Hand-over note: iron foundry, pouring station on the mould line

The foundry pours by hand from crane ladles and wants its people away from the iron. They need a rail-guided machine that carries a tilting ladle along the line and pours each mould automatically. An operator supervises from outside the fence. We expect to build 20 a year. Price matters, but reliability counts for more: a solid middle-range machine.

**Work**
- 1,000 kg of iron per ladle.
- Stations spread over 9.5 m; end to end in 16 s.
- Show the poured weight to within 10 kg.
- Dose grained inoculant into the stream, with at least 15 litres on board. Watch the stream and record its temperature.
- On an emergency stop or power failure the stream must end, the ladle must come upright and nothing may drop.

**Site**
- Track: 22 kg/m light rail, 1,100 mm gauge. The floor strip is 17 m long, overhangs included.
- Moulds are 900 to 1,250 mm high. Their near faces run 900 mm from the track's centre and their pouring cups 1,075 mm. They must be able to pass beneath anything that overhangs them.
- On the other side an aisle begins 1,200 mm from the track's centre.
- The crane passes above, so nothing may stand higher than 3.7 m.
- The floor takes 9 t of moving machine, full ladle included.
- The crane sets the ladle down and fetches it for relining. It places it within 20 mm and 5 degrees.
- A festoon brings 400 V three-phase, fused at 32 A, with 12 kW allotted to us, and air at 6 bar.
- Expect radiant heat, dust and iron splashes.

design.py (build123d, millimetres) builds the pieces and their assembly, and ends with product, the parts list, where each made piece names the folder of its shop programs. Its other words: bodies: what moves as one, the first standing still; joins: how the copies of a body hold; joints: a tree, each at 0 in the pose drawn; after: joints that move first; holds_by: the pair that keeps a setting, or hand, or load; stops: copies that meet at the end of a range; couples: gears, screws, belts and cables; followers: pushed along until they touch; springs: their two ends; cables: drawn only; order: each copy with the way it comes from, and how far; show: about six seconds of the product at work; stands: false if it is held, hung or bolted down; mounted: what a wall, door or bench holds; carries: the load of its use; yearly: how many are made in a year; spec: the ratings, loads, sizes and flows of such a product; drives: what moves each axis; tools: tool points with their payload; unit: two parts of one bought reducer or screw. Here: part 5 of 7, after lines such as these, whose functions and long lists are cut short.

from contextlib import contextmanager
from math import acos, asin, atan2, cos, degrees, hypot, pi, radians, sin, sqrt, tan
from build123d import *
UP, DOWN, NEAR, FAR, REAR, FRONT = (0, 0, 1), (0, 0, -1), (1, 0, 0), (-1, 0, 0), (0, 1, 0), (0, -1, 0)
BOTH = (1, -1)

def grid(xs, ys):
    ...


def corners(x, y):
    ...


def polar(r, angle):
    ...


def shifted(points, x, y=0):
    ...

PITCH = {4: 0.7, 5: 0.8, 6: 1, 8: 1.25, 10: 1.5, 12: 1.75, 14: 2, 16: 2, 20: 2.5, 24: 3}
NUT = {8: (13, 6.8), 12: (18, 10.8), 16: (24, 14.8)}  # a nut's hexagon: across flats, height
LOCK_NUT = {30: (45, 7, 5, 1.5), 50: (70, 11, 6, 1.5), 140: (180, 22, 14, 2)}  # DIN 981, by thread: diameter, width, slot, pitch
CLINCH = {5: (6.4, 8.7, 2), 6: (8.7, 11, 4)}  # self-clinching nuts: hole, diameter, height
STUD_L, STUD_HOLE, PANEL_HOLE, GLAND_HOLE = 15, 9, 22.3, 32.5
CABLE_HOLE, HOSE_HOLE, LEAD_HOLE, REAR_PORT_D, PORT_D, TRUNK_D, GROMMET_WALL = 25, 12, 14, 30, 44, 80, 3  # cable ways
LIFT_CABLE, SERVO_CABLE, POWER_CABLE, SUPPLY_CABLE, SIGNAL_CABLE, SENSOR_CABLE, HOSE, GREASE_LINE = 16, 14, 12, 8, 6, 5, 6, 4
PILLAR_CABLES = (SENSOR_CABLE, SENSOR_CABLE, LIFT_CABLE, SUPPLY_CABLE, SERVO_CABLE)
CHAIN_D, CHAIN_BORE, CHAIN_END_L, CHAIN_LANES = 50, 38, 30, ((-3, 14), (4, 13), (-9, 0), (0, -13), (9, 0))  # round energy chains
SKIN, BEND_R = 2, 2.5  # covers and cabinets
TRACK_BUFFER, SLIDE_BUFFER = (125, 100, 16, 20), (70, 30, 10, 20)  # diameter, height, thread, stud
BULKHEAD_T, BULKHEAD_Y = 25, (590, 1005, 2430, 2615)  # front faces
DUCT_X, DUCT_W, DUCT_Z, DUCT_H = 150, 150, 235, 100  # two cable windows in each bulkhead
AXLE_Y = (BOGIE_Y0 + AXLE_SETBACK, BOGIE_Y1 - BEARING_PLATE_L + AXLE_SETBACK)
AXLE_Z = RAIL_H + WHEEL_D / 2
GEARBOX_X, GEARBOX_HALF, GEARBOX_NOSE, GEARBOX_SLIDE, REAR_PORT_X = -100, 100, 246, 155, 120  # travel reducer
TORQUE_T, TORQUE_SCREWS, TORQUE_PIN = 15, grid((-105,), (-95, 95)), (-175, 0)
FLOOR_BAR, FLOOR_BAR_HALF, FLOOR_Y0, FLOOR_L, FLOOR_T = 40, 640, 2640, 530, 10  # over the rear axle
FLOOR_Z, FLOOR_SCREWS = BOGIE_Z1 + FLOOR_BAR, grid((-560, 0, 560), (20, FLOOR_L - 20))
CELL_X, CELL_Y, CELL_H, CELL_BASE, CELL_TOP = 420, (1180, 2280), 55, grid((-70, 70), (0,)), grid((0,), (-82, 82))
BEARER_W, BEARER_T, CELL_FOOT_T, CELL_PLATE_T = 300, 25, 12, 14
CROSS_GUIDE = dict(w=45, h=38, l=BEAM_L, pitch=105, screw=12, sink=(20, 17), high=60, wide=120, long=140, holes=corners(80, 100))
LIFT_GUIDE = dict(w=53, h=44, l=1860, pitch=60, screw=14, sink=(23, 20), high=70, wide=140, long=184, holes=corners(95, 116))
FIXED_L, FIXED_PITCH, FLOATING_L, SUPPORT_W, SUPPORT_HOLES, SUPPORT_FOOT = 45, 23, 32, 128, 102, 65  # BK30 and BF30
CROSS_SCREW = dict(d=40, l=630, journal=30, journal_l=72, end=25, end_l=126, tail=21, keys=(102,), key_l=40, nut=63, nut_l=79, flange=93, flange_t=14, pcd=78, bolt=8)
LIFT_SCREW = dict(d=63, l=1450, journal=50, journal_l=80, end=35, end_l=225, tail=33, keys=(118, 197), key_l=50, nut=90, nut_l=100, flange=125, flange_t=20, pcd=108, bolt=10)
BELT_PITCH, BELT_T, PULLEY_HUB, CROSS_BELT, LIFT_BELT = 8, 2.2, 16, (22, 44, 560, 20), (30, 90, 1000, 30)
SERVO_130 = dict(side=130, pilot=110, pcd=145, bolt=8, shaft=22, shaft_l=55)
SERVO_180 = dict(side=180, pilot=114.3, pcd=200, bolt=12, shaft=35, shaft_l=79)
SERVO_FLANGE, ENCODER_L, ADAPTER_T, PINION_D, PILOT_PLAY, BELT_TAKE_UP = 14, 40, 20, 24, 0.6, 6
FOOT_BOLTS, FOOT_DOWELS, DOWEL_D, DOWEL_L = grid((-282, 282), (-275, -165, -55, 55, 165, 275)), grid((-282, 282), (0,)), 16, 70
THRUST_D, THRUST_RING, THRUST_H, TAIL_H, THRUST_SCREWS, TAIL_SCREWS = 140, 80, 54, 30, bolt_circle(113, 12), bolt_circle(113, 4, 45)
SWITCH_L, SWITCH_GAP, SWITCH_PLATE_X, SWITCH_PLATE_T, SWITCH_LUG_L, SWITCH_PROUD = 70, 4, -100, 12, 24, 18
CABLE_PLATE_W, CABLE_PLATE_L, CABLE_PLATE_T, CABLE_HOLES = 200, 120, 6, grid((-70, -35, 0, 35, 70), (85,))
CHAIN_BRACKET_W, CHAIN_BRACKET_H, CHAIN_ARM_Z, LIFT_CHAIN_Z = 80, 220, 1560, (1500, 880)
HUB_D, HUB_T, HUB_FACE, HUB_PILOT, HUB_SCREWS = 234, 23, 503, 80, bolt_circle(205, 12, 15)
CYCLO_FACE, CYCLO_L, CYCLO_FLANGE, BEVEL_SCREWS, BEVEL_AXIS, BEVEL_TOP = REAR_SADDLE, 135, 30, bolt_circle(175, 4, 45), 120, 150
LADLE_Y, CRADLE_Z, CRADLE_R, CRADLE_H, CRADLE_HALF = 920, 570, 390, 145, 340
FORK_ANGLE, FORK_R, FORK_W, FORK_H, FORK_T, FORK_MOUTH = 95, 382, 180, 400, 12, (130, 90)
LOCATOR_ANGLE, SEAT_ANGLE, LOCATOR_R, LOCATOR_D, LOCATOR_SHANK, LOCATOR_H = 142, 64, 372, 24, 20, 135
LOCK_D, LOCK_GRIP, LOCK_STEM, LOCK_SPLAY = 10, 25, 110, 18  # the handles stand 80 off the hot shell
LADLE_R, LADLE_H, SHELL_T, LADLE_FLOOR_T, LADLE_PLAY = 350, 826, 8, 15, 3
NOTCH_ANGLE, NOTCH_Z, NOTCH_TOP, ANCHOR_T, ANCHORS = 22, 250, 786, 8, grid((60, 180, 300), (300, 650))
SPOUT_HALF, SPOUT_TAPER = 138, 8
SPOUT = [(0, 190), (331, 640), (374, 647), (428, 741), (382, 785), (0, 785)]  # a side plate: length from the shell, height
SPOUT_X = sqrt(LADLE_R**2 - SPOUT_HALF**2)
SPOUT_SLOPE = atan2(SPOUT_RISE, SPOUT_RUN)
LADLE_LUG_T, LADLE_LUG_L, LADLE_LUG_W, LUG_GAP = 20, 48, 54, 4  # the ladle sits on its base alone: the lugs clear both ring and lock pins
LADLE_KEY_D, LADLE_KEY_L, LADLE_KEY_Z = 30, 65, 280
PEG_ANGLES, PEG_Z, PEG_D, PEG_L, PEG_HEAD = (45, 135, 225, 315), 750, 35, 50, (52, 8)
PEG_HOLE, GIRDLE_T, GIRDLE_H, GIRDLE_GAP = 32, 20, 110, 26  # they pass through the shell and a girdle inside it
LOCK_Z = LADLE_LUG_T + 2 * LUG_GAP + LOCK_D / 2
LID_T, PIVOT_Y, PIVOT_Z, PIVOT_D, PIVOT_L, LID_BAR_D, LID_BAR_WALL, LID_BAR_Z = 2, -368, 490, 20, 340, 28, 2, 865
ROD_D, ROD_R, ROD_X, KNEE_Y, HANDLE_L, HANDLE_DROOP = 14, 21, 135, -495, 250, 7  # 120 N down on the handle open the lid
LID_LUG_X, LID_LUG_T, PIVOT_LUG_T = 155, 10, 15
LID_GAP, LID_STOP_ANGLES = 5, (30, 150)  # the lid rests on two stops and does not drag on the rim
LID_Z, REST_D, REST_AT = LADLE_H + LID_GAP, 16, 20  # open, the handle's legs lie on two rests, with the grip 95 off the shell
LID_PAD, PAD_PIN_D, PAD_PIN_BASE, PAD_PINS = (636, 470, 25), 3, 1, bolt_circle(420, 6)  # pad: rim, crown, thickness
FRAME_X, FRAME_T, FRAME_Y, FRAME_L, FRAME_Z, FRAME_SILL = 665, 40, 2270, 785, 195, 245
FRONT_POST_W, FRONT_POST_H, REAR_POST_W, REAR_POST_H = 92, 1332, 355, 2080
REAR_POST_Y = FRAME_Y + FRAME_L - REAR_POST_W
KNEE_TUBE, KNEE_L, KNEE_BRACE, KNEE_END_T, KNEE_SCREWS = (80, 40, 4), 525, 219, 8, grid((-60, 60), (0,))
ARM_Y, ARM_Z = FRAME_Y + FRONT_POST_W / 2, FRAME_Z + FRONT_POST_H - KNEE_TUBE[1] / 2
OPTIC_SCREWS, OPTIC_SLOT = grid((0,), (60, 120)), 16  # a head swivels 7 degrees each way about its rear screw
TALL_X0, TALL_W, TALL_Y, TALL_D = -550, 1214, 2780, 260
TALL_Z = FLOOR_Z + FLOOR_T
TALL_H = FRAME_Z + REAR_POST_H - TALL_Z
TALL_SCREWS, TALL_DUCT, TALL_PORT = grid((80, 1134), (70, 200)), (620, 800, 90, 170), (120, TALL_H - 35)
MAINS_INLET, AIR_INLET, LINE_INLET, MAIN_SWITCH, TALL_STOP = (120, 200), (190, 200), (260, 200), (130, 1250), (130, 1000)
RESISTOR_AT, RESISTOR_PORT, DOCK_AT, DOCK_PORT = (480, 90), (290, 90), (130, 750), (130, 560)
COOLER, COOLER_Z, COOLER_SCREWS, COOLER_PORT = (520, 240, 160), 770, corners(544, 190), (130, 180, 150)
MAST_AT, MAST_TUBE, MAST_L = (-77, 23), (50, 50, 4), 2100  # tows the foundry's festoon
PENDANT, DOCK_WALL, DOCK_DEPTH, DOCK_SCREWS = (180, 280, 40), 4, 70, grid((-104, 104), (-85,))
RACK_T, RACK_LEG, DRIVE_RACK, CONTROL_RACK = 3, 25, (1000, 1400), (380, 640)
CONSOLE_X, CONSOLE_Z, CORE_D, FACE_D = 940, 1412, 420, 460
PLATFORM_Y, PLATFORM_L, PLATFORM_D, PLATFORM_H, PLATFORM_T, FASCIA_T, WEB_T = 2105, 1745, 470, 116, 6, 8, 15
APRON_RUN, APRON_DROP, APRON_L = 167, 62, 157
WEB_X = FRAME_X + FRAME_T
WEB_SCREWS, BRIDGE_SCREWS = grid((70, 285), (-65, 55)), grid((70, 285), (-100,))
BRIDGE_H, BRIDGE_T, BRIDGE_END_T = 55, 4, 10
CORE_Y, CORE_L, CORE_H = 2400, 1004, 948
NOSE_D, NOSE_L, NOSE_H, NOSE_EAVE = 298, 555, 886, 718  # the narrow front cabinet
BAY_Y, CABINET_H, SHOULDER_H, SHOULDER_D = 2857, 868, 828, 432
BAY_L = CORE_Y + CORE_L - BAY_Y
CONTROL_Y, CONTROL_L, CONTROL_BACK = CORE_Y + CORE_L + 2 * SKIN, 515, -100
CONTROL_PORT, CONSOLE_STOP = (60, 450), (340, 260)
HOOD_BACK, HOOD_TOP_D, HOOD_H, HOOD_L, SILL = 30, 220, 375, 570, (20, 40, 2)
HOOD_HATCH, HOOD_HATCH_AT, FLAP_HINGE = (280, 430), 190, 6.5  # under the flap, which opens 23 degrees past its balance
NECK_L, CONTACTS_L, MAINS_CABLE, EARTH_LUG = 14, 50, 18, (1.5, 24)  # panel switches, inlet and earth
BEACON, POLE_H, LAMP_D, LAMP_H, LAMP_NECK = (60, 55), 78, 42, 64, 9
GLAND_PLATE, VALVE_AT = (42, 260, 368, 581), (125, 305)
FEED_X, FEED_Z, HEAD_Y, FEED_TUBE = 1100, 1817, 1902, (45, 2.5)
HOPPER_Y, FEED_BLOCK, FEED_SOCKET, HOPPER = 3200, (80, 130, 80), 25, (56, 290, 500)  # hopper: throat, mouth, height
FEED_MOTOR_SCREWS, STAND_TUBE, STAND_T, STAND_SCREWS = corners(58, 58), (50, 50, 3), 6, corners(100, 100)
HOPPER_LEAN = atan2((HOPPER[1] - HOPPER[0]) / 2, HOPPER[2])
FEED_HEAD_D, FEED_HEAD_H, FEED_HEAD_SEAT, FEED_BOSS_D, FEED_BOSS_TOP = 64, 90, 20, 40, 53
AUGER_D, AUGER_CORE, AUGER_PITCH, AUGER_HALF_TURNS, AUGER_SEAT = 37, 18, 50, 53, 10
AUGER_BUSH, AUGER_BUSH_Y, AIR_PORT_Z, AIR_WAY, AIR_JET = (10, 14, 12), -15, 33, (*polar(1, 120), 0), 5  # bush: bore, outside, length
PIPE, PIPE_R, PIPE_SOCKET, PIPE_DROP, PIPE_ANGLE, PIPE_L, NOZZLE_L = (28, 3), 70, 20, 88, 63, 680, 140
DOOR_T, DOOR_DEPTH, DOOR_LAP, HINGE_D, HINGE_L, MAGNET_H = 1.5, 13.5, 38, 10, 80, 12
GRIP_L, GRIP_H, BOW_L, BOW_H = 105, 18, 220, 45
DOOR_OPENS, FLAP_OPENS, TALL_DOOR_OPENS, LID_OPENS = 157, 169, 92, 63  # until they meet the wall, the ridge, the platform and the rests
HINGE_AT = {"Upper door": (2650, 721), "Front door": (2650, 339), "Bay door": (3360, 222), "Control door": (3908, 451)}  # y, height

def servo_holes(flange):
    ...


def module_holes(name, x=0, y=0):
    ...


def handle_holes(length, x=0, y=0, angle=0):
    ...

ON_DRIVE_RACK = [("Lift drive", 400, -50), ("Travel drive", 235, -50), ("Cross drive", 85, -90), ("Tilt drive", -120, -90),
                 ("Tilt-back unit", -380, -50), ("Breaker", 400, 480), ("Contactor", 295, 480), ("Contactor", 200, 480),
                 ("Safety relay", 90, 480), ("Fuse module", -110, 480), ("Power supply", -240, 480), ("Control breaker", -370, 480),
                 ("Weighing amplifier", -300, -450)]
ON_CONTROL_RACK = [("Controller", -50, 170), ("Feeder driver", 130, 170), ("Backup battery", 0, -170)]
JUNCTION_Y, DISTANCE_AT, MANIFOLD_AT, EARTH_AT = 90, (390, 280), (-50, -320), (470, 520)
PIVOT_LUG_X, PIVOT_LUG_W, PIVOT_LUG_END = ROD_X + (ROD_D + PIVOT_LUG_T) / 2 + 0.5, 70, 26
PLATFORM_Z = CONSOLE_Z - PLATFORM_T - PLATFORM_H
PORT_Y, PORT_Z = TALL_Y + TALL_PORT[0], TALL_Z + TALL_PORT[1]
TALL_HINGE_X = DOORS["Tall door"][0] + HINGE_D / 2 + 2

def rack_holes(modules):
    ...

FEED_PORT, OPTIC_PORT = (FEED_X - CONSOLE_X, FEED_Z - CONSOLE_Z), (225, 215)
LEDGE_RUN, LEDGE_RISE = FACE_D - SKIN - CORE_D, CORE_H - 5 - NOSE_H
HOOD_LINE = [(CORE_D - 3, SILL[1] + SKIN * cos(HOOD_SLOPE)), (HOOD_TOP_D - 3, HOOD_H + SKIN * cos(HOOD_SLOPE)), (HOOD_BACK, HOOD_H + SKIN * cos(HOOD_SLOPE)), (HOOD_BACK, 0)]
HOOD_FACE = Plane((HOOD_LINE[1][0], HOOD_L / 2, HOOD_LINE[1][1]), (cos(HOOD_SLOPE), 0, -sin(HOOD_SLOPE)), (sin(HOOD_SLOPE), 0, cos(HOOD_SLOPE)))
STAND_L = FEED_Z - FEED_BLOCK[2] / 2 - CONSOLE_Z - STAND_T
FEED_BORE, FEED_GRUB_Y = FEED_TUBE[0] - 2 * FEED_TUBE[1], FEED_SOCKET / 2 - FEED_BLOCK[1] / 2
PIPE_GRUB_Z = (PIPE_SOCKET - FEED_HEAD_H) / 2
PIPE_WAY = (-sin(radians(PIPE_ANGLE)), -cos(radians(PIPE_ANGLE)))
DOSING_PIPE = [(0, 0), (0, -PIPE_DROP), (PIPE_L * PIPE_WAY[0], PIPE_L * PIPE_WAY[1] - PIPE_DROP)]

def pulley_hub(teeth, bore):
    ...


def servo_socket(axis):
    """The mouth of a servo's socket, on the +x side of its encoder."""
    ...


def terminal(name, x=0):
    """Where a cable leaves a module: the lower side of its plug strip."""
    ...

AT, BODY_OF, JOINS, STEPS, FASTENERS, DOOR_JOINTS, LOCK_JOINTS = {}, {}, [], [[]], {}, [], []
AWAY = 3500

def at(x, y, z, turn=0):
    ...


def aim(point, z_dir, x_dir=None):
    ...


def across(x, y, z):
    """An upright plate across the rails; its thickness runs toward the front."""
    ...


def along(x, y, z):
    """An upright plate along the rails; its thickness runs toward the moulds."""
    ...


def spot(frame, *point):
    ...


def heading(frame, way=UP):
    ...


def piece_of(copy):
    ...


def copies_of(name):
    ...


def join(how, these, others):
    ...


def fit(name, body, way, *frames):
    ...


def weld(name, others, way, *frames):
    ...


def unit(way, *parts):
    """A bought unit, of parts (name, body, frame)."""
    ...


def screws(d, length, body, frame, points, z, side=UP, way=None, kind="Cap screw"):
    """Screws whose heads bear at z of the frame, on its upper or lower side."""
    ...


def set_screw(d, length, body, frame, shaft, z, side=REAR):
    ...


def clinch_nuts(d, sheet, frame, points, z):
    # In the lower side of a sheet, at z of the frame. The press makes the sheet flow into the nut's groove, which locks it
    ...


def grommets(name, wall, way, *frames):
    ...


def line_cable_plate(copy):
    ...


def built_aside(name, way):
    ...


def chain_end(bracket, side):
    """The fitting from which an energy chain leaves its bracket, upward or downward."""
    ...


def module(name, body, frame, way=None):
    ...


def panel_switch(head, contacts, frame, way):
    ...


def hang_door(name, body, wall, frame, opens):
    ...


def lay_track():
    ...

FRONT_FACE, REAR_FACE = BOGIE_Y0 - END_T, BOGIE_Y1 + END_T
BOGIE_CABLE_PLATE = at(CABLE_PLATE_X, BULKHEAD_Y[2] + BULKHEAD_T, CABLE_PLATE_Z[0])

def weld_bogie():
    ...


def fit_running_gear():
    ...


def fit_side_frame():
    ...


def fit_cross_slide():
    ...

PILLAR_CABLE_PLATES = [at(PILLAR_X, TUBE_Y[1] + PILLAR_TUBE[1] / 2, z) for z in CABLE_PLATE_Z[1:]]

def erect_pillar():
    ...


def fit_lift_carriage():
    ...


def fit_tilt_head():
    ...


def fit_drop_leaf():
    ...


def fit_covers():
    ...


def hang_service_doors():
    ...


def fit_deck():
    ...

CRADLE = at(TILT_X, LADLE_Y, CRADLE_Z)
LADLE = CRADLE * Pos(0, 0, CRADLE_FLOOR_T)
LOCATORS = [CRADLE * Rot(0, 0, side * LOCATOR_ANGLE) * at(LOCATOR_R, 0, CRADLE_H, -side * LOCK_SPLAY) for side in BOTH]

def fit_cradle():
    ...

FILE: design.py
def weld_ladle():
    shell = fit("Ladle shell", "cradle", UP, LADLE)
    weld("Ladle floor", shell, DOWN, LADLE)
    floor = weld("Spout floor", shell, NEAR, LADLE * Pos(SPOUT_X, 0, SPOUT[0][1]) * Rot(0, -degrees(SPOUT_SLOPE), 0))
    for side in BOTH:
        frame = LADLE * at(SPOUT_X, side * SPOUT_HALF, 0, -side * SPOUT_TAPER) * across(0, max(side, 0) * SHELL_T, 0)
        weld("Spout cheek", shell + floor, (0, side, 0), frame)
    for angle in [side * a for a in (SEAT_ANGLE, LOCATOR_ANGLE) for side in BOTH]:
        weld("Ladle lug", shell, DOWN, CRADLE * Rot(0, 0, angle) * Pos(LADLE_R, 0, CRADLE_H + LUG_GAP))
    weld("Ladle key", shell, None, LADLE * Rot(0, 0, FORK_ANGLE) * along(LADLE_R + LADLE_KEY_L / 2, 0, LADLE_KEY_Z))
    weld("Lining anchor", shell, UP, *[LADLE * Rot(0, 0, a) * across(LADLE_R - SHELL_T, 0, z) for a, z in ANCHORS])
    girdle = weld("Ladle girdle", shell, UP, LADLE * Pos(0, 0, PEG_Z - GIRDLE_H / 2))
    for angle in PEG_ANGLES:
        weld("Ladle peg", shell + girdle, None, LADLE * Rot(0, 0, angle) * along(LADLE_R, 0, PEG_Z))
    with built_aside("lid", UP):
        lid, under = fit("Lid", "lid", UP, LADLE * Pos(0, 0, LID_Z)), LADLE * aim((0, 0, LID_Z), DOWN, NEAR)
        weld("Lid stop", lid, DOWN, *[LADLE * Rot(0, 0, a) * across(0, SHELL_T / 2, LADLE_H) for a in LID_STOP_ANGLES])
        lugs = weld("Lid lug", lid, UP, *[LADLE * along(side * LID_LUG_X - LID_LUG_T / 2, 0, LID_BAR_Z) for side in BOTH])
        top_bar = weld("Lid bar", lugs, NEAR, LADLE * along(-PIVOT_L / 2, 0, LID_BAR_Z))
        for side in BOTH:
            weld("Lid bar cap", top_bar, None, LADLE * aim((side * PIVOT_L / 2, 0, LID_BAR_Z), (side, 0, 0)))
        arms = weld("Lid arm", top_bar, FRONT, *[LADLE * along(side * ROD_X, PIVOT_Y, PIVOT_Z) for side in BOTH])
        pivot = weld("Pivot bar", arms, DOWN, LADLE * along(0, PIVOT_Y, PIVOT_Z))
        weld("Lid handle", pivot, FRONT, LADLE * Pos(0, PIVOT_Y, PIVOT_Z) * Rot(HANDLE_DROOP, 0, 0))
        pins = weld("Pad pin", lid, DOWN, *[under * Pos(x, y, 0) for x, y in PAD_PINS])
        fit("Lid pad", "lid", DOWN, under * Pos(0, 0, PAD_PIN_BASE))
        for pin in pins:
            join("clamp", fit("Pad clip", "lid", DOWN, AT[pin] * Pos(0, 0, PAD_PIN_BASE + LID_PAD[2])), [pin])
    opened = LADLE * Pos(0, PIVOT_Y, PIVOT_Z) * Rot(HANDLE_DROOP + LID_OPENS, 0, 0)
    for side in BOTH:
        with built_aside(f"pivot lug {(3 - side) // 2}", (side, 0, 0)):
            lug = weld("Pivot lug", shell, UP, LADLE * aim((side * PIVOT_LUG_X, PIVOT_Y, PIVOT_Z), REAR, (side, 0, 0)))
            weld("Lid rest", lug, (-side, 0, 0), opened * along(side * (PIVOT_LUG_X - (PIVOT_LUG_T + ROD_D) / 2), -REST_AT, -(ROD_D + REST_D) / 2))
    fit("Lining", "cradle", "poured", LADLE)  # with the lid swung open, round a former, and then dried out


def set_ladle():
    # The ladle moves as one with the cradle; once its lock pins are pulled, the hooks of the crane's hanger lift it out by its pegs
    with built_aside("ladle", UP):
        weld_ladle()
    for side, seat, locator in zip(BOTH, LOCATORS, copies_of("Locator")):
        pin = seat * aim((0, side * (LOCK_GRIP - LOCATOR_D / 2), LOCK_Z), (0, side, 0), UP)
        # Its two balls lock it until the button in its handle is pressed
        join("snap", fit("Lock pin", "cradle", [tuple(heading(pin, (0, 0, 40))), (-AWAY, 0, 0)], pin), [locator])


TALL = at(TALL_X0, TALL_Y, TALL_Z)
TALL_MIDDLE = TALL * Pos(TALL_W / 2, 0, TALL_H / 2)
DOCK, COOLER_SEAT = TALL * aim((0, *DOCK_AT), FAR, FRONT), TALL_MIDDLE * aim((0, TALL_D + SKIN, COOLER_Z), REAR, FAR)
RESISTOR_SEAT = TALL * at(*RESISTOR_AT, TALL_H, -90)


def fit_tall_cabinet():
    rack_frame = TALL_MIDDLE * aim((0, RACK_LEG, 0), REAR, FAR)
    with built_aside("tall cabinet", [(0, 0, 20), (0, AWAY, 0)]):
        base = fit("Tall base", "bogie", UP, TALL)
        with built_aside("tall roof", UP):
            roof = weld("Tall roof", base, UP, TALL)
            clinch_nuts(5, roof, RESISTOR_SEAT, module_holes("Brake resistor"), -SKIN)
            clinch_nuts(5, roof, DOCK, DOCK_SCREWS, -SKIN)
        wall = weld("Tall wall", base + roof, FRONT, TALL_MIDDLE * across(0, 0, 0))
        with built_aside("drive rack", REAR):
            sheet = weld("Drive rack", wall, REAR, rack_frame)
            clinch_nuts(5, sheet, rack_frame, rack_holes(ON_DRIVE_RACK), -RACK_T)
            clinch_nuts(6, sheet, rack_frame, [EARTH_AT], -RACK_T)
        with built_aside("tall frame", REAR):
            frame = weld("Tall frame", base + roof, REAR, TALL_MIDDLE * across(0, TALL_D + SKIN, 0))
            clinch_nuts(6, frame, COOLER_SEAT, COOLER_SCREWS, -SKIN)
        for name, x, y in ON_DRIVE_RACK:
            module(name, "bogie", rack_frame * Pos(x, y, 0))
        fit("Earth lug", "bogie", REAR, rack_frame * Pos(*EARTH_AT, 0))
        screws(6, 10, "bogie", rack_frame, [EARTH_AT], EARTH_LUG[0], kind="Button screw")
        for head, contacts, place in (("Main switch knob", "Main switch contacts", MAIN_SWITCH), ("Stop button", "Stop contacts", TALL_STOP)):
            panel_switch(head, contacts, TALL * aim((0, *place), FAR, UP), [(56, 0, 0), (0, 500, 0)])
        grommets("Hose", roof[0], UP, TALL * Pos(*AIR_INLET, TALL_H - SKIN))
        grommets("Lead", roof[0], UP, TALL * Pos(*RESISTOR_PORT, TALL_H - SKIN))
        grommets("Lead", roof[0], FAR, TALL * along(0, *DOCK_PORT))
        for gland in [TALL * Pos(*inlet, TALL_H) for inlet in (MAINS_INLET, LINE_INLET)]:
            fit("Mains gland", "bogie", UP, gland)
            fit("Gland nut", "bogie", [(0, 0, -380), (0, 500, 0)], gland * aim((0, 0, -SKIN), DOWN))
        module("Brake resistor", "bogie", RESISTOR_SEAT)
        fit("Cabinet cooler", "bogie", None, COOLER_SEAT)
        screws(6, 12, "bogie", COOLER_SEAT, COOLER_SCREWS, 3)
        fit("Pendant dock", "bogie", None, DOCK)
        screws(5, 10, "bogie", DOCK, DOCK_SCREWS, 3)
        join("glue", fit("Duct seal", "bogie", [(0, 0, 380), (80, 0, 0), (0, 500, 0)], TALL * Pos(0, 0, SKIN)), base)
    screws(10, 12, "bogie", TALL, TALL_SCREWS, SKIN, way=[(0, 0, 380), (0, AWAY, 0)])
    grommets("Port", base[0], NEAR, TALL * along(TALL_W - SKIN, *TALL_PORT))
    for side, body, opens in zip(BOTH, ("near tall door", "far tall door"), (TALL_DOOR_OPENS, DOOR_OPENS)):
        hinge = (side * TALL_HINGE_X, TALL_D + SKIN, 0)
        hang_door("Tall door", body, frame, TALL_MIDDLE * aim(hinge, REAR, (-side, 0, 0)), opens)


def fit_tow_arm():
    mast = weld("Tow mast", ["Floor plate-1"], UP, TALL * Pos(*MAST_AT, MAST_L / 2))
    arm = weld("Tow arm", mast, UP, TALL * Pos(0, 0, MAST_L))
    for d, inlet in ((MAINS_CABLE, MAINS_INLET), (HOSE, AIR_INLET), (MAINS_CABLE, LINE_INLET)):
        join("snap", fit(f"Cord grip {d}", "bogie", UP, TALL * Pos(*inlet, MAST_L)), arm)


def dock_pendant():
    # The operator takes it from its dock on the aisle side, and pours from outside the fence where he sees the stream
    _, high, thick = PENDANT
    seat = DOCK * Pos(0, 0, DOCK_WALL + 0.5)
    controls = [(name, "bogie", seat * Pos(side * 45, high / 2 - 40, thick)) for side, name in zip(BOTH, ("Pouring handle", "Pendant stop"))]
    join("rests", unit([(0, 0, DOCK_DEPTH + 5), (0, AWAY, 0)], ("Touch screen", "bogie", seat), *controls)[:1], ["Pendant dock-1"])


def fit_floor():
    floor = at(0, FLOOR_Y0, FLOOR_Z)
    with built_aside("floor", UP):
        fit("Floor plate", "bogie", UP, floor)
        fit_tow_arm()
    screws(8, 20, "bogie", floor, FLOOR_SCREWS, FLOOR_T, kind="Button screw")


def console(y, x=0, z=0):
    return at(CONSOLE_X + x, y, CONSOLE_Z + z)


def end_wall(y):
    return across(CONSOLE_X, y, CONSOLE_Z)


HOOD = console(CORE_Y + SKIN, z=CORE_H)
HOOD_SLANT = HOOD * HOOD_FACE.location
BEACON_FOOT = HOOD * Pos(*BEACON, HOOD_LINE[1][1])
FEEDER = at(FEED_X, HOPPER_Y, FEED_Z)
FEEDER_MOTOR = FEEDER * across(0, FEED_BLOCK[1] / 2, 0)


def weld_platform():
    top = fit("Platform top", "bogie", UP, console(PLATFORM_Y, z=-PLATFORM_T))
    fascia = weld("Platform fascia", top, DOWN, along(CONSOLE_X + PLATFORM_D - FASCIA_T, PLATFORM_Y, PLATFORM_Z))
    web = weld("Platform web", top, DOWN, along(WEB_X, REAR_POST_Y, PLATFORM_Z))
    ribs = (REAR_POST_Y + FASCIA_T, REAR_POST_Y + REAR_POST_W, CONTROL_Y, PLATFORM_Y + PLATFORM_L)
    weld("Platform rib", top + fascia + web, DOWN, *[across(WEB_X + WEB_T, y, PLATFORM_Z) for y in ribs])
    front = weld("Platform front", top + fascia, DOWN, across(CONSOLE_X, PLATFORM_Y + FASCIA_T, PLATFORM_Z))
    weld("Platform apron", front, UP, console(PLATFORM_Y, z=-PLATFORM_T) * Rot(0, -degrees(atan2(APRON_DROP, APRON_RUN)), 0))
    return top


def weld_cabinets(top):
    shell = weld("Core shell", top, UP, console(CORE_Y))
    back = weld("Core back", top + shell, FAR, along(CONSOLE_X, CORE_Y, CONSOLE_Z))
    with built_aside("core front", FRONT):
        front = weld("Core front", top + shell + back, FRONT, end_wall(CORE_Y))
        clinch_nuts(5, front, end_wall(CORE_Y), module_holes("Air valve", *VALVE_AT), 0)
    rear = weld("Core rear", top + shell + back, REAR, end_wall(CORE_Y + CORE_L + SKIN))
    weld("Gland plate", front, FRONT, end_wall(CORE_Y - SKIN))
    bridge = weld("Bridge", back, FAR, at(WEB_X + BRIDGE_END_T, REAR_POST_Y, FRAME_Z + REAR_POST_H))
    weld("Bridge end", bridge, FAR, along(WEB_X, REAR_POST_Y, FRAME_Z + REAR_POST_H))

    sill = weld("Hood sill", shell, UP, HOOD * across(CORE_D - SILL[0] / 2, HOOD_L / 2, SILL[1] / 2))
    hood = weld("Hood", shell + sill, UP, HOOD)
    weld("Hood end", shell + hood, UP, *[HOOD * across(0, y, 0) for y in (0, HOOD_L + SKIN)])
    weld("Hood panel", front, FRONT, end_wall(CORE_Y - SKIN))

    nose = weld("Nose back", top + front, FRONT, console(PLATFORM_Y + SKIN))
    end = weld("Nose end", top + nose, FRONT, end_wall(PLATFORM_Y + SKIN))
    cheek = weld("Nose cheek", top + shell, NEAR, end_wall(PLATFORM_Y + NOSE_L))
    frame = weld("Nose frame", top + end + cheek, NEAR, along(CONSOLE_X + FACE_D - SKIN, PLATFORM_Y, CONSOLE_Z))

    weld("Niche", shell, NEAR, console(BAY_Y + 5))
    bay = weld("Bay front", top + shell, NEAR, console(BAY_Y))
    weld("Bay cheek", bay, NEAR, end_wall(BAY_Y), end_wall(BAY_Y + BAY_L + SKIN))
    weld("Ledge", frame + shell, NEAR, console(PLATFORM_Y, FACE_D - SKIN, NOSE_H) * aim((0, 0, 0), (LEDGE_RISE, 0, LEDGE_RUN), REAR))

    wall = weld("Control wall", top + rear, REAR, end_wall(CONTROL_Y))
    control = weld("Control shell", top + wall, REAR, console(CONTROL_Y))
    control_back = weld("Control back", top + wall + control, FAR, along(CONSOLE_X + CONTROL_BACK, CONTROL_Y, CONSOLE_Z))
    rack_frame = console(CONTROL_Y + CONTROL_L / 2, CONTROL_BACK + SKIN + RACK_LEG, SHOULDER_H / 2) * along(0, 0, 0)
    with built_aside("control rack", REAR):
        clinch_nuts(5, weld("Control rack", control_back, REAR, rack_frame), rack_frame, rack_holes(ON_CONTROL_RACK), -RACK_T)
    weld("Control end", top + control + control_back, REAR, end_wall(CONTROL_Y + CONTROL_L + SKIN))
    return rack_frame


def fit_feeder():
    foot = at(FEED_X, HOPPER_Y, CONSOLE_Z)
    with built_aside("feeder", UP):
        stand = weld("Stand tube", fit("Stand foot", "bogie", UP, foot), UP, foot * Pos(0, 0, STAND_T + STAND_L / 2))
        body = weld("Feed block", stand, UP, FEEDER)
        lean = Pos(0, -HOPPER[0] / 2, FEED_BLOCK[2] / 2 + SKIN * sin(HOPPER_LEAN)) * Rot(90 + degrees(HOPPER_LEAN), 0, 0)
        walls = [weld("Hopper wall", body, (*polar(1, turn - 90), 0), FEEDER * Rot(0, 0, turn) * lean) for turn in range(0, 360, 90)]
        for wall, neighbour in zip(walls, walls[1:] + walls):
            join("weld", wall, neighbour)
        unit(REAR, ("Feeder motor", "bogie", FEEDER_MOTOR), ("Feeder shaft", "dosing screw", FEEDER_MOTOR))
        screws(5, 40, "bogie", FEEDER_MOTOR, FEED_MOTOR_SCREWS, -30, DOWN)
    screws(6, 12, "bogie", foot, STAND_SCREWS, STAND_T, way=[(0, 0, 200), (900, 0, 0)])
    fit("Dosing screw", "dosing screw", FRONT, FEEDER_MOTOR * Pos(0, 0, AUGER_SEAT))
    head = at(FEED_X, HEAD_Y, FEED_Z)
    with built_aside("feed tube", FRONT):
        body = fit("Feed head", "bogie", UP, head)
        join("press", fit("Auger bush", "bogie", REAR, head * across(0, AUGER_BUSH_Y, 0)), body)
        weld("Feed tube", body, REAR, head * aim((0, FEED_HEAD_SEAT, 0), REAR))
        fit("Air fitting", "bogie", None, head * aim((0, 0, AIR_PORT_Z), AIR_WAY) * Pos(0, 0, FEED_HEAD_D / 2))
    screws(8, 16, "bogie", FEEDER * along(0, FEED_GRUB_Y, 0), [(0, 0)], FEED_TUBE[0] / 2 + 16, way=[(60, 0, 0), (0, 0, -180), (900, 0, 0)], kind="Set screw")
    pipe = head * along(0, 0, PIPE_SOCKET - FEED_HEAD_H / 2)
    with built_aside("dosing pipe", DOWN):
        tip = pipe * aim((*DOSING_PIPE[-1], 0), (*PIPE_WAY, 0))
        weld("Nozzle", fit("Dosing pipe", "bogie", UP, pipe), None, tip * Pos(0, 0, -PIPE_SOCKET))
    set_screw(8, 16, "bogie", head, PIPE[0], PIPE_GRUB_Z, FAR)


def fit_console():
    with built_aside("console", NEAR):
        rack_frame = weld_cabinets(weld_platform())
        grommets("Port", "Core back-1", [(-50, 0, 0), (0, 0, -300), (-AWAY, 0, 0)], along(CONSOLE_X, PORT_Y, PORT_Z))
        grommets("Port", "Core front-1", FRONT, end_wall(CORE_Y) * Pos(*OPTIC_PORT, 0))
        grommets("Trunk", "Core rear-1", [(0, 150, 0), (900, 0, 0)], end_wall(CONTROL_Y) * Pos(*CONTROL_PORT, 0))
        for name, x, y in ON_CONTROL_RACK:
            module(name, "bogie", rack_frame * Pos(x, y, 0))
        panel_switch("Stop button", "Stop contacts", console(CONTROL_Y + CONTROL_L + SKIN, *CONSOLE_STOP) * aim((0, 0, 0), REAR, UP), [(0, -100, 0), (900, 0, 0)])
        module("Air valve", "bogie", end_wall(CORE_Y - SKIN) * Pos(*VALVE_AT, 0))
        lamps = [(f"{colour} lamp", "bogie", BEACON_FOOT * Pos(0, 0, POLE_H + k * LAMP_H)) for k, colour in enumerate(("Green", "Amber", "Red"))]
        unit(UP, ("Beacon pole", "bogie", BEACON_FOOT), *lamps)
        fit("Beacon nut", "bogie", [(0, 0, -160), (0, HOOD_L / 2 - BEACON[1], 0), (900, 0, 0)], BEACON_FOOT * aim((0, 0, -SKIN), DOWN))
        fit_feeder()
    screws(16, 45, "bogie", along(WEB_X, REAR_POST_Y, PLATFORM_Z), WEB_SCREWS, WEB_T, way=[(60, 0, 0), (0, 0, -200), (AWAY, 0, 0)])
    screws(12, 35, "bogie", along(WEB_X, REAR_POST_Y, FRAME_Z + REAR_POST_H), BRIDGE_SCREWS, BRIDGE_END_T, way=[(50, 0, 0), (0, AWAY, 0)])
    screws(8, 12, "bogie", along(CONSOLE_X + NOSE_D, ARM_Y, ARM_Z), KNEE_SCREWS, SKIN, way=[(20, 0, 0), (0, 0, 100), (AWAY, 0, 0)])
    for (name, (y, z)), wall in zip(HINGE_AT.items(), ("Nose frame", "Nose frame", "Bay front", "Control shell")):
        hang_door(name, name.lower(), copies_of(wall), console(y, FACE_D, z) * aim((0, 0, 0), NEAR, FRONT), DOOR_OPENS)
    hang_door("Hood flap", "hood flap", copies_of("Hood"), HOOD_SLANT * Pos(FLAP_HINGE, 0, 0), FLAP_OPENS)
    hang_door("Hopper lid", "hopper lid", copies_of("Core shell"), at(FEED_X, HOPPER_Y + HOPPER[1] / 2 + 25, CONSOLE_Z + CORE_H, -90), DOOR_OPENS)


lay_track()
with built_aside("bogie", UP):
    weld_bogie()
    line_cable_plate("Cable plate-1")
    chain_end("Chain bracket-1", UP)
    grommets("Rear", "Rear plate-1", REAR, across(REAR_PORT_X, REAR_FACE, AXLE_Z))
    fit_running_gear()
fit_side_frame()
fit_floor()
fit_cross_slide()
erect_pillar()
fit_lift_carriage()
fit_tilt_head()
fit_drop_leaf()
fit_covers()
fit_deck()
fit_cradle()
fit_tall_cabinet()
fit_console()
hang_service_doors()
dock_pendant()
set_ladle()

# Materials and finishes

S355, DC01, STAINLESS, C45, ALLOY = "structural steel S355", "steel DC01", "stainless steel 304", "steel C45", "alloy steel 42CrMo4"
ORANGE, PALE, GREY, BLACK, HEAT_GREY, SILVER = "#f59a3c paint", "#dcdde0 paint", "#4a4b4d paint", "#141415 paint", "#6b6c6e paint", "#b9bbbe paint"
BRIGHT, BRUSHED = "bright steel", "stainless steel"
MADE = {
    (S355, GREY): ["Stop base", "Stop face", "Stop gusset", "Laser target", "Deck pad", "Side plate", "Front plate", "Rear plate", "Rail sweeper", "Bulkhead", "Bearing plate",
                   "Cell bearer", "Deck bearer", "Floor bearer", "Floor plate", "Torque arm", "Torque lug", "Skirt", "Skirt lip", "Deck lip", "Deck lug", "Feed head",
                   "Weigh beam", "Weigh girder", "Weigh stub", "Cell foot", "Cross pad", "Drive bed", "Motor plate", "Stop lug", "Striker",
                   "Cross carriage", "Pillar foot", "Pillar tube", "Pillar back", "Pillar rib", "Bearing shelf", "Lift pad", "Pillar cap",
                   "Switch plate", "Cable plate", "Head plate", "Spacer", "Drive deck", "Lift carriage", "Front saddle", "Rear saddle",
                   "Side frame", "Rear post", "Frame spacer", "Axle hatch", "Knee arm", "Knee brace", "Knee end", "Camera bracket", "Pyrometer bracket",
                   "Platform top", "Platform fascia", "Platform front", "Platform apron", "Platform rib", "Platform web", "Bridge", "Bridge end",
                   "Track cam", "Switch lug", "Chain bracket", "Chain arm", "Tow mast", "Tow arm"],
    (S355, HEAT_GREY): ["Cradle floor", "Cradle band", "Cradle top", "Cradle cheek", "Cradle back", "Cradle cap", "Cradle collar", "Cradle gusset", "Guide post",
                        "Guide rib", "Ladle shell", "Ladle floor", "Spout cheek", "Spout floor", "Ladle lug", "Ladle girdle", "Pivot lug", "Lid",
                        "Lid stop", "Lid lug", "Lid bar", "Pivot bar", "Lid arm", "Lid handle", "Lid bar cap", "Lid rest", "Ladle key", "Cradle wedge", "Cradle fork"],
    (ALLOY, HEAT_GREY): ["Ladle peg"],
    (S355, BLACK): ["Deck", "Cage plate", "Upright", "Dosing pipe", "Nozzle"],
    (S355, SILVER): ["Rail guard", "Feed tube", "Cover eye"],
    (S355, ORANGE): ["Hood sill"],
    (S355, BRIGHT): ["Fixed packer", "Floating packer", "Cross nut bracket", "Lift nut bracket", "Tilt housing", "Seal cap"],
    (C45, BRIGHT): ["Axle", "Drive hub", "Locator"],
    (ALLOY, BRIGHT): ["Wheel", "Tilt shaft"],
    (DC01, ORANGE): ["Front cover", "Front cheek", "Slot filler", "Core shell", "Core back", "Core front", "Core rear", "Ledge", "Hopper lid",
                     "Cross guard lid", "Cross guard wall", "Lift guard"],
    (DC01, PALE): ["Side cover", "Service cover", "Side return", "Front door", "Upper door", "Bay door", "Control door", "Tall door"],
    (DC01, GREY): ["Rear cover", "Bulge cheek", "Tall base", "Tall roof", "Tall wall", "Tall frame", "Drive rack", "Control rack",
                   "Nose end", "Nose back", "Nose frame", "Nose cheek", "Bay front", "Bay cheek", "Control shell", "Control back", "Control wall",
                   "Control end", "Hood panel", "Hood flap"],
    (DC01, SILVER): ["Hood", "Hood end"],
    (DC01, BLACK): ["Niche", "Gland plate", "Stud strip", "Leaf runner"],
    (STAINLESS, BLACK): ["Lower leaf", "Upper leaf", "Leaf catch", "Drop leaf", "Drop catch"],
    (STAINLESS, BRUSHED): ["Leaf keeper", "Drop runner", "Drop keeper", "Stand foot", "Stand tube", "Feed block", "Hopper wall"],
}
PIECES = {name: {"folder": name.lower().replace(" ", "_"), "material": material, "finish": finish} for (material, finish), names in MADE.items() for name in names}


def thread(d, start, end, male=False, pitch=None):
    return [{"male": male, "d": d, "pitch": pitch or PITCH[d], "from": start, "to": end}]


def tapped(d, points, z0, z1):
    return [hole for x, y in points for hole in thread(d, (x, y, z0), (x, y, z1))]


def axial(d, z0, z1, male=True, pitch=None):
    return thread(d, (0, 0, z0), (0, 0, z1), male, pitch)


def radial(d, inside, outside, z):
    return thread(d, (0, outside / 2, z), (0, inside / 2, z))


def adapter_threads(flange, x, z):
    return [hole for u, v in servo_holes(flange) for hole in thread(flange["bolt"], (x, u, z + v), (x - ADAPTER_T, u, z + v))]


def buy(sold_as, material, finish, *parts):
    """A bought unit, of parts (name, grams) or (name, grams, threads)."""
    for name, grams, *threads in parts:
        PIECES[name] = {"bought": sold_as, "material": material, "finish": finish, "grams": grams, **({"threads": threads[0]} if threads else {})}


for holder in ("Switch plate", "Switch lug"):
    PIECES[holder]["threads"] = axial(12, SWITCH_PLATE_T, 0, False, 1)
PIECES.update(FASTENERS)
PIECES.update({f"Prevailing nut M{size}": {"bought": f"ISO7040 M{size}"} for size in NUT})
PIECES.update({f"Clinch nut M{size}": {"bought": f"CLINCH M{size}"} for size in CLINCH})
PIECES.update({"Dowel": {"bought": f"ISO2338 {DOWEL_D}x{DOWEL_L}"}, "Clinch stud": {"bought": f"STUD M6x{STUD_L}"},
               "Switch nut": {"bought": "ISO4035 M12x1"}})
BEARING_STEEL, GROUND, BLUE, CASE = "bearing steel 100Cr6", "ground steel", "#3c5a78 paint", "#3a3d40 plastic"
buy("serrated flange nut M6, class 8, zinc plated, DIN 6923", "steel", "zinc steel", ("Flange nut", 3, axial(6, 0, 6, False)))
buy("parallel key DIN6885 A 20 x 12 x 80, steel C45", C45, BRIGHT, ("Axle key", 143))
buy("parallel key DIN6885 A 8 x 7 x 40, steel C45", C45, BRIGHT, ("Cross key", 17))
buy("parallel key DIN6885 A 10 x 8 x 50, steel C45", C45, BRIGHT, ("Lift key", 30))
for (size, (_, nut_width, _, fine)), axis_name, mass in zip(LOCK_NUT.items(), ("Cross", "Lift", "Tilt"), (43, 148, 1560)):
    buy(f"slotted shaft nut M{size} x {fine} with a locking insert, sizes of DIN 981", "steel", "blackened steel", (f"{axis_name} lock nut", mass, axial(size, 0, nut_width, False, fine)))
buy("rubber stop buffer 125 x 100, 1600 J, one stud M16", "rubber", "black rubber", ("Track buffer", 1750, axial(16, 0, -TRACK_BUFFER[3])))
buy("rubber stop buffer 70 x 30, 140 J in 15 mm, one stud M10", "rubber", "black rubber", ("Slide buffer", 210, axial(10, 0, -SLIDE_BUFFER[3])))
buy("stud-type track roller 30 x 14, M12, sealed", BEARING_STEEL, GROUND, ("Side roller", 90, axial(12, 0, -20)))  # its ring turns on the stud
buy("grease nipple M8 x 1.25, straight", "steel", "zinc steel", ("Grease nipple", 4, axial(8, 0, -5.5)))
buy("push-in air fitting M8 for 6 mm hose", "brass", "nickel", ("Air fitting", 14, axial(8, 0, -7)))
buy("ball lock pin 10 x 25, T handle on a long stem, stainless, 43 kN double shear", STAINLESS, BRUSHED, ("Lock pin", 160))
buy("light rail GB 11264, 22 kg/m, 14 m", "steel", BRIGHT, ("Rail", 312000))
buy("flanged spherical roller bearing unit, slit adapter sleeve (taper clamp) for a 70 shaft, labyrinth seals", "cast iron", BLUE,
    ("Axle bearing housing", 7100), ("Axle bearing ring", 2100))
buy("self-centring taper clamp (locking assembly) 70 x 110 x 50, eight M10, 4600 N m", "steel", BRIGHT, ("Locking assembly", 2200))
buy("spring roller way cover, 700 wide, 600 stroke, spatter-proof band, pull 40 N", "steel", BLACK, ("Way cover roller", 2200), ("Way cover band", 100), ("Way cover bar", 750))
buy("end fitting M50 x 1.5 of a closed round energy chain 50, bend radius 80", "PA6", "black plastic", ("Chain end", 70, axial(CHAIN_D, 0, -NECK_L, pitch=1.5)))
buy("lock nut M50 x 1.5", "brass", "nickel", ("Chain nut", 48, axial(CHAIN_D, 0, 6, False, 1.5)))
buy("taper roller bearing 32030, 150 x 225 x 48", BEARING_STEEL, GROUND, ("Front bearing cone", 4500), ("Front bearing cup", 1900))
buy("taper roller bearing 32028, 140 x 210 x 45", BEARING_STEEL, GROUND, ("Rear bearing cone", 3650), ("Rear bearing cup", 1600))
buy("rotary shaft seal 170 x 200 x 15, FKM", "rubber FKM", "brown rubber", ("Shaft seal", 230))
buy("profile rail 45, 1200 long, with two flanged carriages, 78 kN each", BEARING_STEEL, GROUND,
    ("Cross guide rail", 12500), ("Cross guide block", 2800, tapped(12, CROSS_GUIDE["holes"], CROSS_GUIDE["high"], CROSS_GUIDE["high"] - 22)))
buy("roller profile rail 55, 1860 long, with two flanged carriages, 130 kN each", BEARING_STEEL, GROUND,
    ("Lift guide rail", 26000), ("Lift guide block", 5400, tapped(14, LIFT_GUIDE["holes"], LIFT_GUIDE["high"], LIFT_GUIDE["high"] - 22)))
buy("ball screw and nut 40 x 10, thread 630 long, 52.9 kN", BEARING_STEEL, GROUND,
    ("Cross ball screw", 6400, axial(30, FIXED_L - 6, CROSS_SCREW["journal_l"], pitch=1.5)), ("Cross ball nut", 1470))
buy("ball screw 63 x 10 with nut and safety nut, thread 1450 long, 88 kN", BEARING_STEEL, GROUND,
    ("Lift ball screw", 35500, axial(50, THRUST_H - 6, LIFT_SCREW["journal_l"], pitch=1.5)), ("Lift ball nut", 4700))
buy("fixed bearing support BK30 with two angular-contact bearings", "steel", "blackened steel", ("Fixed bearing housing", 3700), ("Fixed bearing ring", 390))
buy("floating bearing support BF30 with a 6206 bearing", "steel", "blackened steel", ("Floating bearing housing", 1900), ("Floating bearing ring", 100))
buy("double-direction angular-contact thrust bearing ZKLF 50140, 113 kN", BEARING_STEEL, GROUND, ("Thrust bearing housing", 3500), ("Thrust bearing ring", 1200))
buy("flanged floating bearing with a 6010 bearing", "steel", "blackened steel", ("Tail bearing housing", 2600), ("Tail bearing ring", 200))

for pulley_name, teeth, belt_width, bore, mass in (("Cross motor pulley", *CROSS_BELT[::3], SERVO_130["shaft"], 480), ("Cross screw pulley", *CROSS_BELT[1::2], CROSS_SCREW["end"], 1900),
                                                   ("Lift motor pulley", *LIFT_BELT[::3], SERVO_180["shaft"], 1130), ("Lift screw pulley", *LIFT_BELT[1::2], LIFT_SCREW["end"], 9900)):
    buy(f"timing pulley HTD 8M, {teeth} teeth, {belt_width} mm belt, bore {bore}, keyway", "steel", "blackened steel",
        (pulley_name, mass, radial(8, bore, pulley_hub(teeth, bore), PULLEY_HUB / 2)))
buy("timing belt HTD 8M, 20 wide, endless, 560 long", "rubber", "black rubber", ("Cross belt", 62))
buy("timing belt HTD 8M, 30 wide, endless, 1000 long", "rubber", "black rubber", ("Lift belt", 165))
for axis_name, rating, stator_mass, rotor_mass in (("Travel", "180 flange, 400 V 3 kW, 14.3 N m, 2000 rpm", 13500, 5500), ("Cross", "130 flange, 400 V 1.5 kW, 4.8 N m, 3000 rpm", 6300, 2200),
                                                   ("Lift", "180 flange, 400 V 5 kW, 23.9 N m, 2000 rpm", 18500, 7500), ("Tilt", "130 flange, 400 V 2 kW, 6.4 N m, 3000 rpm, feedback rated for safety", 7700, 2800)):
    buy(f"AC servo motor, {rating}, holding brake, absolute encoder", "aluminium", BLACK, (f"{axis_name} motor", stator_mass), (f"{axis_name} rotor", rotor_mass))
    PIECES[f"{axis_name} rotor"].update(material="steel", finish=BRIGHT)
buy("helical-bevel reducer 40:1, 2700 N m, hollow shaft 70, adapter for a 180 servo", "cast iron", BLUE,
    ("Travel reducer case", 72000, tapped(16, TORQUE_SCREWS, GEARBOX_HALF, GEARBOX_HALF - 30) + adapter_threads(SERVO_180, GEARBOX_NOSE, 0)),
    ("Travel reducer output", 15000), ("Travel reducer input", 900))
buy("cycloidal reducer 159:1, 4900 N m rated, 12250 N m peak", "steel", BLUE,
    ("Tilt reducer case", 34000, tapped(10, BEVEL_SCREWS, CYCLO_L, CYCLO_L - 24)),
    ("Tilt reducer output", 22000, tapped(12, HUB_SCREWS, HUB_FACE - CYCLO_FACE, HUB_FACE - CYCLO_FACE + 26)), ("Tilt reducer input", 1000))
buy("right-angle hypoid gearbox 10:1, 180 N m, adapter for a 130 servo", "steel", BLUE,
    ("Bevel gearbox case", 12500, adapter_threads(SERVO_130, BEVEL_TOP, BEVEL_AXIS)), ("Bevel gearbox output", 1400), ("Bevel gearbox input", 700))
buy("spring-applied brake 125 N m, 24 V 55 W, bore 35", "steel", "zinc steel", ("Brake body", 11500), ("Brake disc", 1100))
buy("brushless gear motor 24 V 50 W, 20:1, 2.5 N m, 150 rpm", "steel", BLACK, ("Feeder motor", 1200), ("Feeder shaft", 60, axial(12, 10, 28)))
buy("dry-running graphite bronze bush 10 x 14 x 12", "phosphor bronze", "bronze", ("Auger bush", 7))
buy("dosing auger 37 x 50 pitch, left hand, 1377 long, M12", STAINLESS, BRUSHED, ("Dosing screw", 3250, axial(12, 0, 22, False)))
buy("refractory concrete, low-cement alumina, 1700 C, poured round a former", "refractory concrete", "#55524f paint", ("Lining", 388000))
buy("weld-on V anchor for refractory, 40 high, stainless", STAINLESS, BRUSHED, ("Lining anchor", 75))
buy("ceramic fibre board 636 x 25, bevelled, 1600 C", "ceramic", "#e8e2d4 paint", ("Lid pad", 1600))
buy("weld-on lining pin 3 x 30 with its base, heat-resisting steel", STAINLESS, BRUSHED, ("Pad pin", 7))
buy("push-on clip 38 for a 3 mm lining pin, heat-resisting steel", STAINLESS, BRUSHED, ("Pad clip", 4.5))
buy("ferrite disc magnet 20 x 12, pull 15 N", "ferrite", "dark grey paint", ("Door magnet", 18))
buy("self-adhesive door gasket 10 x 14, hollow EPDM profile", "rubber", "black rubber", ("Door gasket", 220))
buy("self-adhesive cable entry seal, slit EPDM foam", "foam", "black rubber", ("Duct seal", 50))
buy("weld-on hinge barrel 10 x 40 with a welding flat, bored through", "mild steel S235", GREY, ("Hinge pin half", 18))
buy("weld-on hinge barrel 10 x 40 with a welding flat and a socket", "mild steel S235", GREY, ("Hinge socket half", 22))
buy("knurled hinge pin 6 x 60", STAINLESS, BRUSHED, ("Hinge pin", 13))
for handle_name, handle_length, look, mass in (("Door grip", GRIP_L, BLACK, 65), ("Bow handle", BOW_L, "chrome", 125), ("Flap handle", BOW_L, BLACK, 125)):
    buy(f"bow handle {handle_length}, two M5, {'chrome' if look == 'chrome' else 'black'}", "aluminium", look, (handle_name, mass, tapped(5, handle_holes(handle_length), 0, 12)))
buy("weighing module 3 t, 2 mV/V, with side and uplift restraint", "steel", "nickel", ("Load cell", 4600, tapped(12, CELL_TOP, CELL_H, CELL_H - CELL_PLATE_T)))
buy("inductive proximity switch M12, 24 V, 8 mm range", "brass", "nickel", ("Proximity switch", 30, axial(12, 0, SWITCH_L - 8, pitch=1)))
for module_name, sold_as, mass in (
        ("Lift drive", "servo drive 400 V 5 kW, 14 A, 35 A peak, safe torque off", 5400), ("Travel drive", "servo drive 400 V 3 kW, 9 A, 24 A peak, safe torque off", 3600),
        ("Tilt drive", "servo drive 400 V 2 kW, 6 A, 18 A peak, safe torque off, safety monitor of speed and direction", 2300), ("Cross drive", "servo drive 400 V 1.5 kW, 5 A, 14 A peak, safe torque off", 2200),
        ("Control breaker", "circuit breaker, three-pole, 400 V 6 A", 380), ("Fuse module", "electronic fuse 24 V, two channels of 16 A and 10 A", 200),
        ("Breaker", "circuit breaker, three-pole, 400 V 32 A", 900), ("Contactor", "contactor, three-pole, 40 A, 24 V coil, mirror contact", 900),
        ("Power supply", "power supply 400 V to 24 V 20 A", 1500), ("Safety relay", "two-channel safety controller 24 V with instant and delayed outputs, speed monitor and fieldbus", 750),
        ("Weighing amplifier", "weighing amplifier 24 V with fieldbus", 400), ("Brake resistor", "brake resistor 40 ohm 1 kW, 14 kW peak, IP65, with thermal switch", 1900),
        ("Controller", "PLC with motion control, 24 V, 32 inputs, 16 outputs", 1100), ("Feeder driver", "brushless motor driver 24 V 5 A", 250),
        ("Backup battery", "DC backup unit 24 V 7 Ah with charger and fuse", 5800), ("Junction box", "junction box for four load cells", 550),
        ("Distance sensor", "laser distance sensor 24 V, 30 m", 600), ("Air valve", "solenoid air valve 24 V 3 W with filter, regulator and two unswitched outlets", 300),
        ("Tilt-back unit", "battery rescue drive 400 V 2 kW with charger, fuse, changeover contactor and brake output, lead battery 48 V 5 Ah", 12000),
        ("Grease pump", "grease pump, 1.5 l, two outlets, with timer and its own battery pack", 4500),
        ("Grease manifold", "progressive grease distributor, up to six outlets", 950)):
    buy(sold_as, *(("steel", "zinc steel") if module_name in ("Grease manifold", "Brake resistor") else ("PC-ABS V0", CASE)), (module_name, mass))
buy("cabinet cooling unit 400 V, 500 W of cooling, closed inner circuit, IP54, with its gasket", "steel", PALE, ("Cabinet cooler", 17000))
buy("stream camera 24 V in an air-purged housing", "aluminium", SILVER, ("Stream camera", 1100, tapped(6, OPTIC_SCREWS, 0, 10)))
buy("two-colour pyrometer 24 V in an air-purged housing", "aluminium", SILVER, ("Pyrometer", 1100, tapped(6, OPTIC_SCREWS, 0, 10)))
buy("cordless safety radio pendant with its battery, 10 inch touch screen, pouring joystick, enabling switch, stop and reset", "PC-ABS V0", CASE,
    ("Touch screen", 1300), ("Pouring handle", 40), ("Pendant stop", 20))
PIECES["Pendant stop"]["finish"] = "red plastic"
buy("radio base station and charging dock for the pendant, 24 V, two safety outputs, fieldbus", "PC-ABS V0", CASE, ("Pendant dock", 450))
NECK, NECK_SOCKET = axial(22, 0, -NECK_L, pitch=1), axial(22, 0, -NECK_L, False, 1)
buy("emergency stop head 22 mm, 40 mm mushroom, twist release", "PA6", "red plastic", ("Stop button", 45, NECK))
buy("contact block for an emergency stop, 2 NC", "PA6", CASE, ("Stop contacts", 40, NECK_SOCKET))
buy("lockable main switch handle 22 mm", "PA6", "red plastic", ("Main switch knob", 70, NECK))
buy("main switch, three-pole, 400 V 32 A", "PA6", CASE, ("Main switch contacts", 260, NECK_SOCKET))
buy("signal tower 24 V 5 W, three lamps", "PC", SILVER, ("Beacon pole", 120, NECK), ("Green lamp", 50), ("Amber lamp", 50), ("Red lamp", 50))
for lamp_name, colour in (("Green lamp", "#2fd428"), ("Amber lamp", "#f5a030"), ("Red lamp", "#e8221c")):
    PIECES[lamp_name]["finish"] = f"{colour} plastic"
for size in (*PILLAR_CABLES, MAINS_CABLE, HOSE):
    buy(f"slit strain-relief grommet for a {size} mm cable in a {CABLE_HOLE} mm hole, EPDM", "rubber EPDM", "black rubber", (f"Cord grip {size}", 5))
for grommet_name, size, mass in (("Rear", REAR_PORT_D, 7), ("Hose", HOSE_HOLE, 1), ("Lead", LEAD_HOLE, 1), ("Port", PORT_D, 4), ("Trunk", TRUNK_D, 8)):
    buy(f"open cable grommet for a {size} mm hole, EPDM", "rubber EPDM", "black rubber", (f"{grommet_name} grommet", mass))
buy("crimp lug 6 mm2 for an M6 earth screw, tinned", "copper", "tin", ("Earth lug", 7))
buy("quarter-turn cabinet lock M22 with detents, 8 mm square key", "zinc", "chrome", ("Door lock body", 50, axial(22, DOOR_DEPTH - DOOR_T, 20, pitch=1)), ("Door lock cam", 45))
buy("fixing nut M22 x 1 for a cabinet lock", "brass", "nickel", ("Door lock nut", 18, axial(22, 0, 6, False, 1)))
buy("panel nut M22 x 1", "brass", "nickel", ("Beacon nut", 18, axial(22, 0, 6, False, 1)))
buy("brass cable gland M32 with strain relief", "brass", "nickel", ("Mains gland", 120, axial(32, 0, -NECK_L, pitch=1.5)))
buy("gland lock nut M32 x 1.5", "brass", "nickel", ("Gland nut", 28, axial(32, 0, 6, False, 1.5)))


# Cables and hoses

BEND_DIAMETERS = 4
SERVO_ORANGE, BUS_GREEN, AIR_BLUE, EARTH_YELLOW = "#e8761c plastic", "#3f9b4a plastic", "#2f6fc0 plastic", "#c5cf2a plastic"
DUCT_Y, OVER_AXLE_Z = TALL_Y + sum(TALL_DUCT[2:]) / 2, AXLE_Z + 80
CABLES, DUCT_WAYS = [], []
FESTOON_Z = TALL_Z + MAST_L + 30


def to(x=None, y=None, z=None):
    return x, y, z


def path(start, *moves):
    """Corners, each of which keeps the coordinates that its move leaves open."""
    points = [tuple(start)]
    for move in moves:
        points.append(tuple(old if new is None else new for old, new in zip(points[-1], move)))
    return points


def leaving(copy, point, way, length):
    return [spot(AT[copy], *point), spot(AT[copy], *Vector(point) + Vector(way) * length)]


def plug(copy, x=0, drop=70):
    return leaving(copy, terminal(piece_of(copy), x), FRONT, drop)


def top_plug(copy, x, z):
    u, v, w = terminal(piece_of(copy), x)
    return path(spot(AT[copy], u, -v, w), to(z=z))


def motor_plug(axis, length):
    return leaving(f"{axis} motor-1", servo_socket(axis), NEAR, length)[::-1]


def switch_plug(k, length):
    return leaving(f"Proximity switch-{k}", (0, 0, SWITCH_L), UP, length)[::-1]


def cable(d, finish="black rubber", **runs):
    """A cable is tied down along each body, and hangs free from one body to the next. The ties are left out"""
    through = []
    for body, moves in runs.items():
        points = [Vector(point) for point in path(*moves)]
        for a, b in zip(points, points[1:]):
            way, ends = (b - a).normalized(), (a is not points[0], b is not points[-1])
            setback = min(BEND_DIAMETERS * d, ((b - a).length - 1) / max(1, sum(ends)))
            through += [[body, spot(Pos(p)), heading(Pos(), way)] for p in (a + way * setback * ends[0], b - way * setback * ends[1])]
    CABLES.append({"d": d, "finish": finish, "through": through})


def jumper(d, start, end, finish="black rubber"):
    cable(d, finish, bogie=start + end[::-1])


def into_duct(d, x, y=DUCT_Y):
    """The point above a cable's own hole in the duct's seal."""
    DUCT_WAYS.append((x, y, d))
    return x, y, TALL_Z + 150


def through_floor(d, source, lane, level):
    """From a plug in the tall cabinet, over the rear axle to the window of the last bulkhead."""
    return [*source, into_duct(d, lane), to(z=OVER_AXLE_Z), to(y=AXLE_Y[1] - 65), to(y=BULKHEAD_Y[3] + 90, z=level)]


def into_chain(end, lane=(0, 0), start=-70):
    """The straight run through one of the four chain ends, toward the chain. From the third, the lift chain hangs down to its loop."""
    hangs = LIFT_CHAIN_Z[0] - LIFT_CHAIN_Z[1] if end == 3 else 0
    return [spot(Pos(*lane) * AT[f"Chain end-{end}"], 0, 0, z) for z in (start, CHAIN_END_L + 20 + hangs)]


def up_pillar(source, k):
    """The runs through hole k of the cable plates, before and after the chain that swings with the cross slide."""
    low, high = [spot(frame, *CABLE_HOLES[k], 0) for frame in (BOGIE_CABLE_PLATE, PILLAR_CABLE_PLATES[0])]
    below = [*through_floor(PILLAR_CABLES[k], source, DUCT_X - 58 + 14 * k, DUCT_Z - 32 + 15 * k), to(y=low[1]), to(x=low[0]), to(z=low[2] + 60)]
    return below + into_chain(1, CHAIN_LANES[k]), [*into_chain(2, CHAIN_LANES[k])[::-1], (*high[:2], high[2] - 70)]


def from_festoon(inlet, z):
    return path(spot(TALL, *inlet, FESTOON_Z - TALL_Z), to(z=z))


def through_console(k, y):
    """Lane k of the trunk that runs from the control cabinet forward to y."""
    x, z = shifted(grid((-18, 0, 18), (-18, 0, 18)) + [(-30, 0)], CONSOLE_X + CONTROL_PORT[0], CONSOLE_Z + CONTROL_PORT[1])[k]
    return [(x, CONTROL_Y + 50, z), (x, y, z)]


def over_bridge(k, target):
    """From the control cabinet to a plug in the tall cabinet."""
    return [*through_console(k, PORT_Y + 8 * k - 4), to(z=PORT_Z - 4), to(x=TALL_X0 + TALL_W - 70), to(z=target[1][2]), *target[::-1]]


def through_optic_port(k):
    x, z = shifted(corners(14, 14), CONSOLE_X + OPTIC_PORT[0], CONSOLE_Z + OPTIC_PORT[1])[k]
    return [(x, CORE_Y + 60, z), (x, CORE_Y - 32, z)]
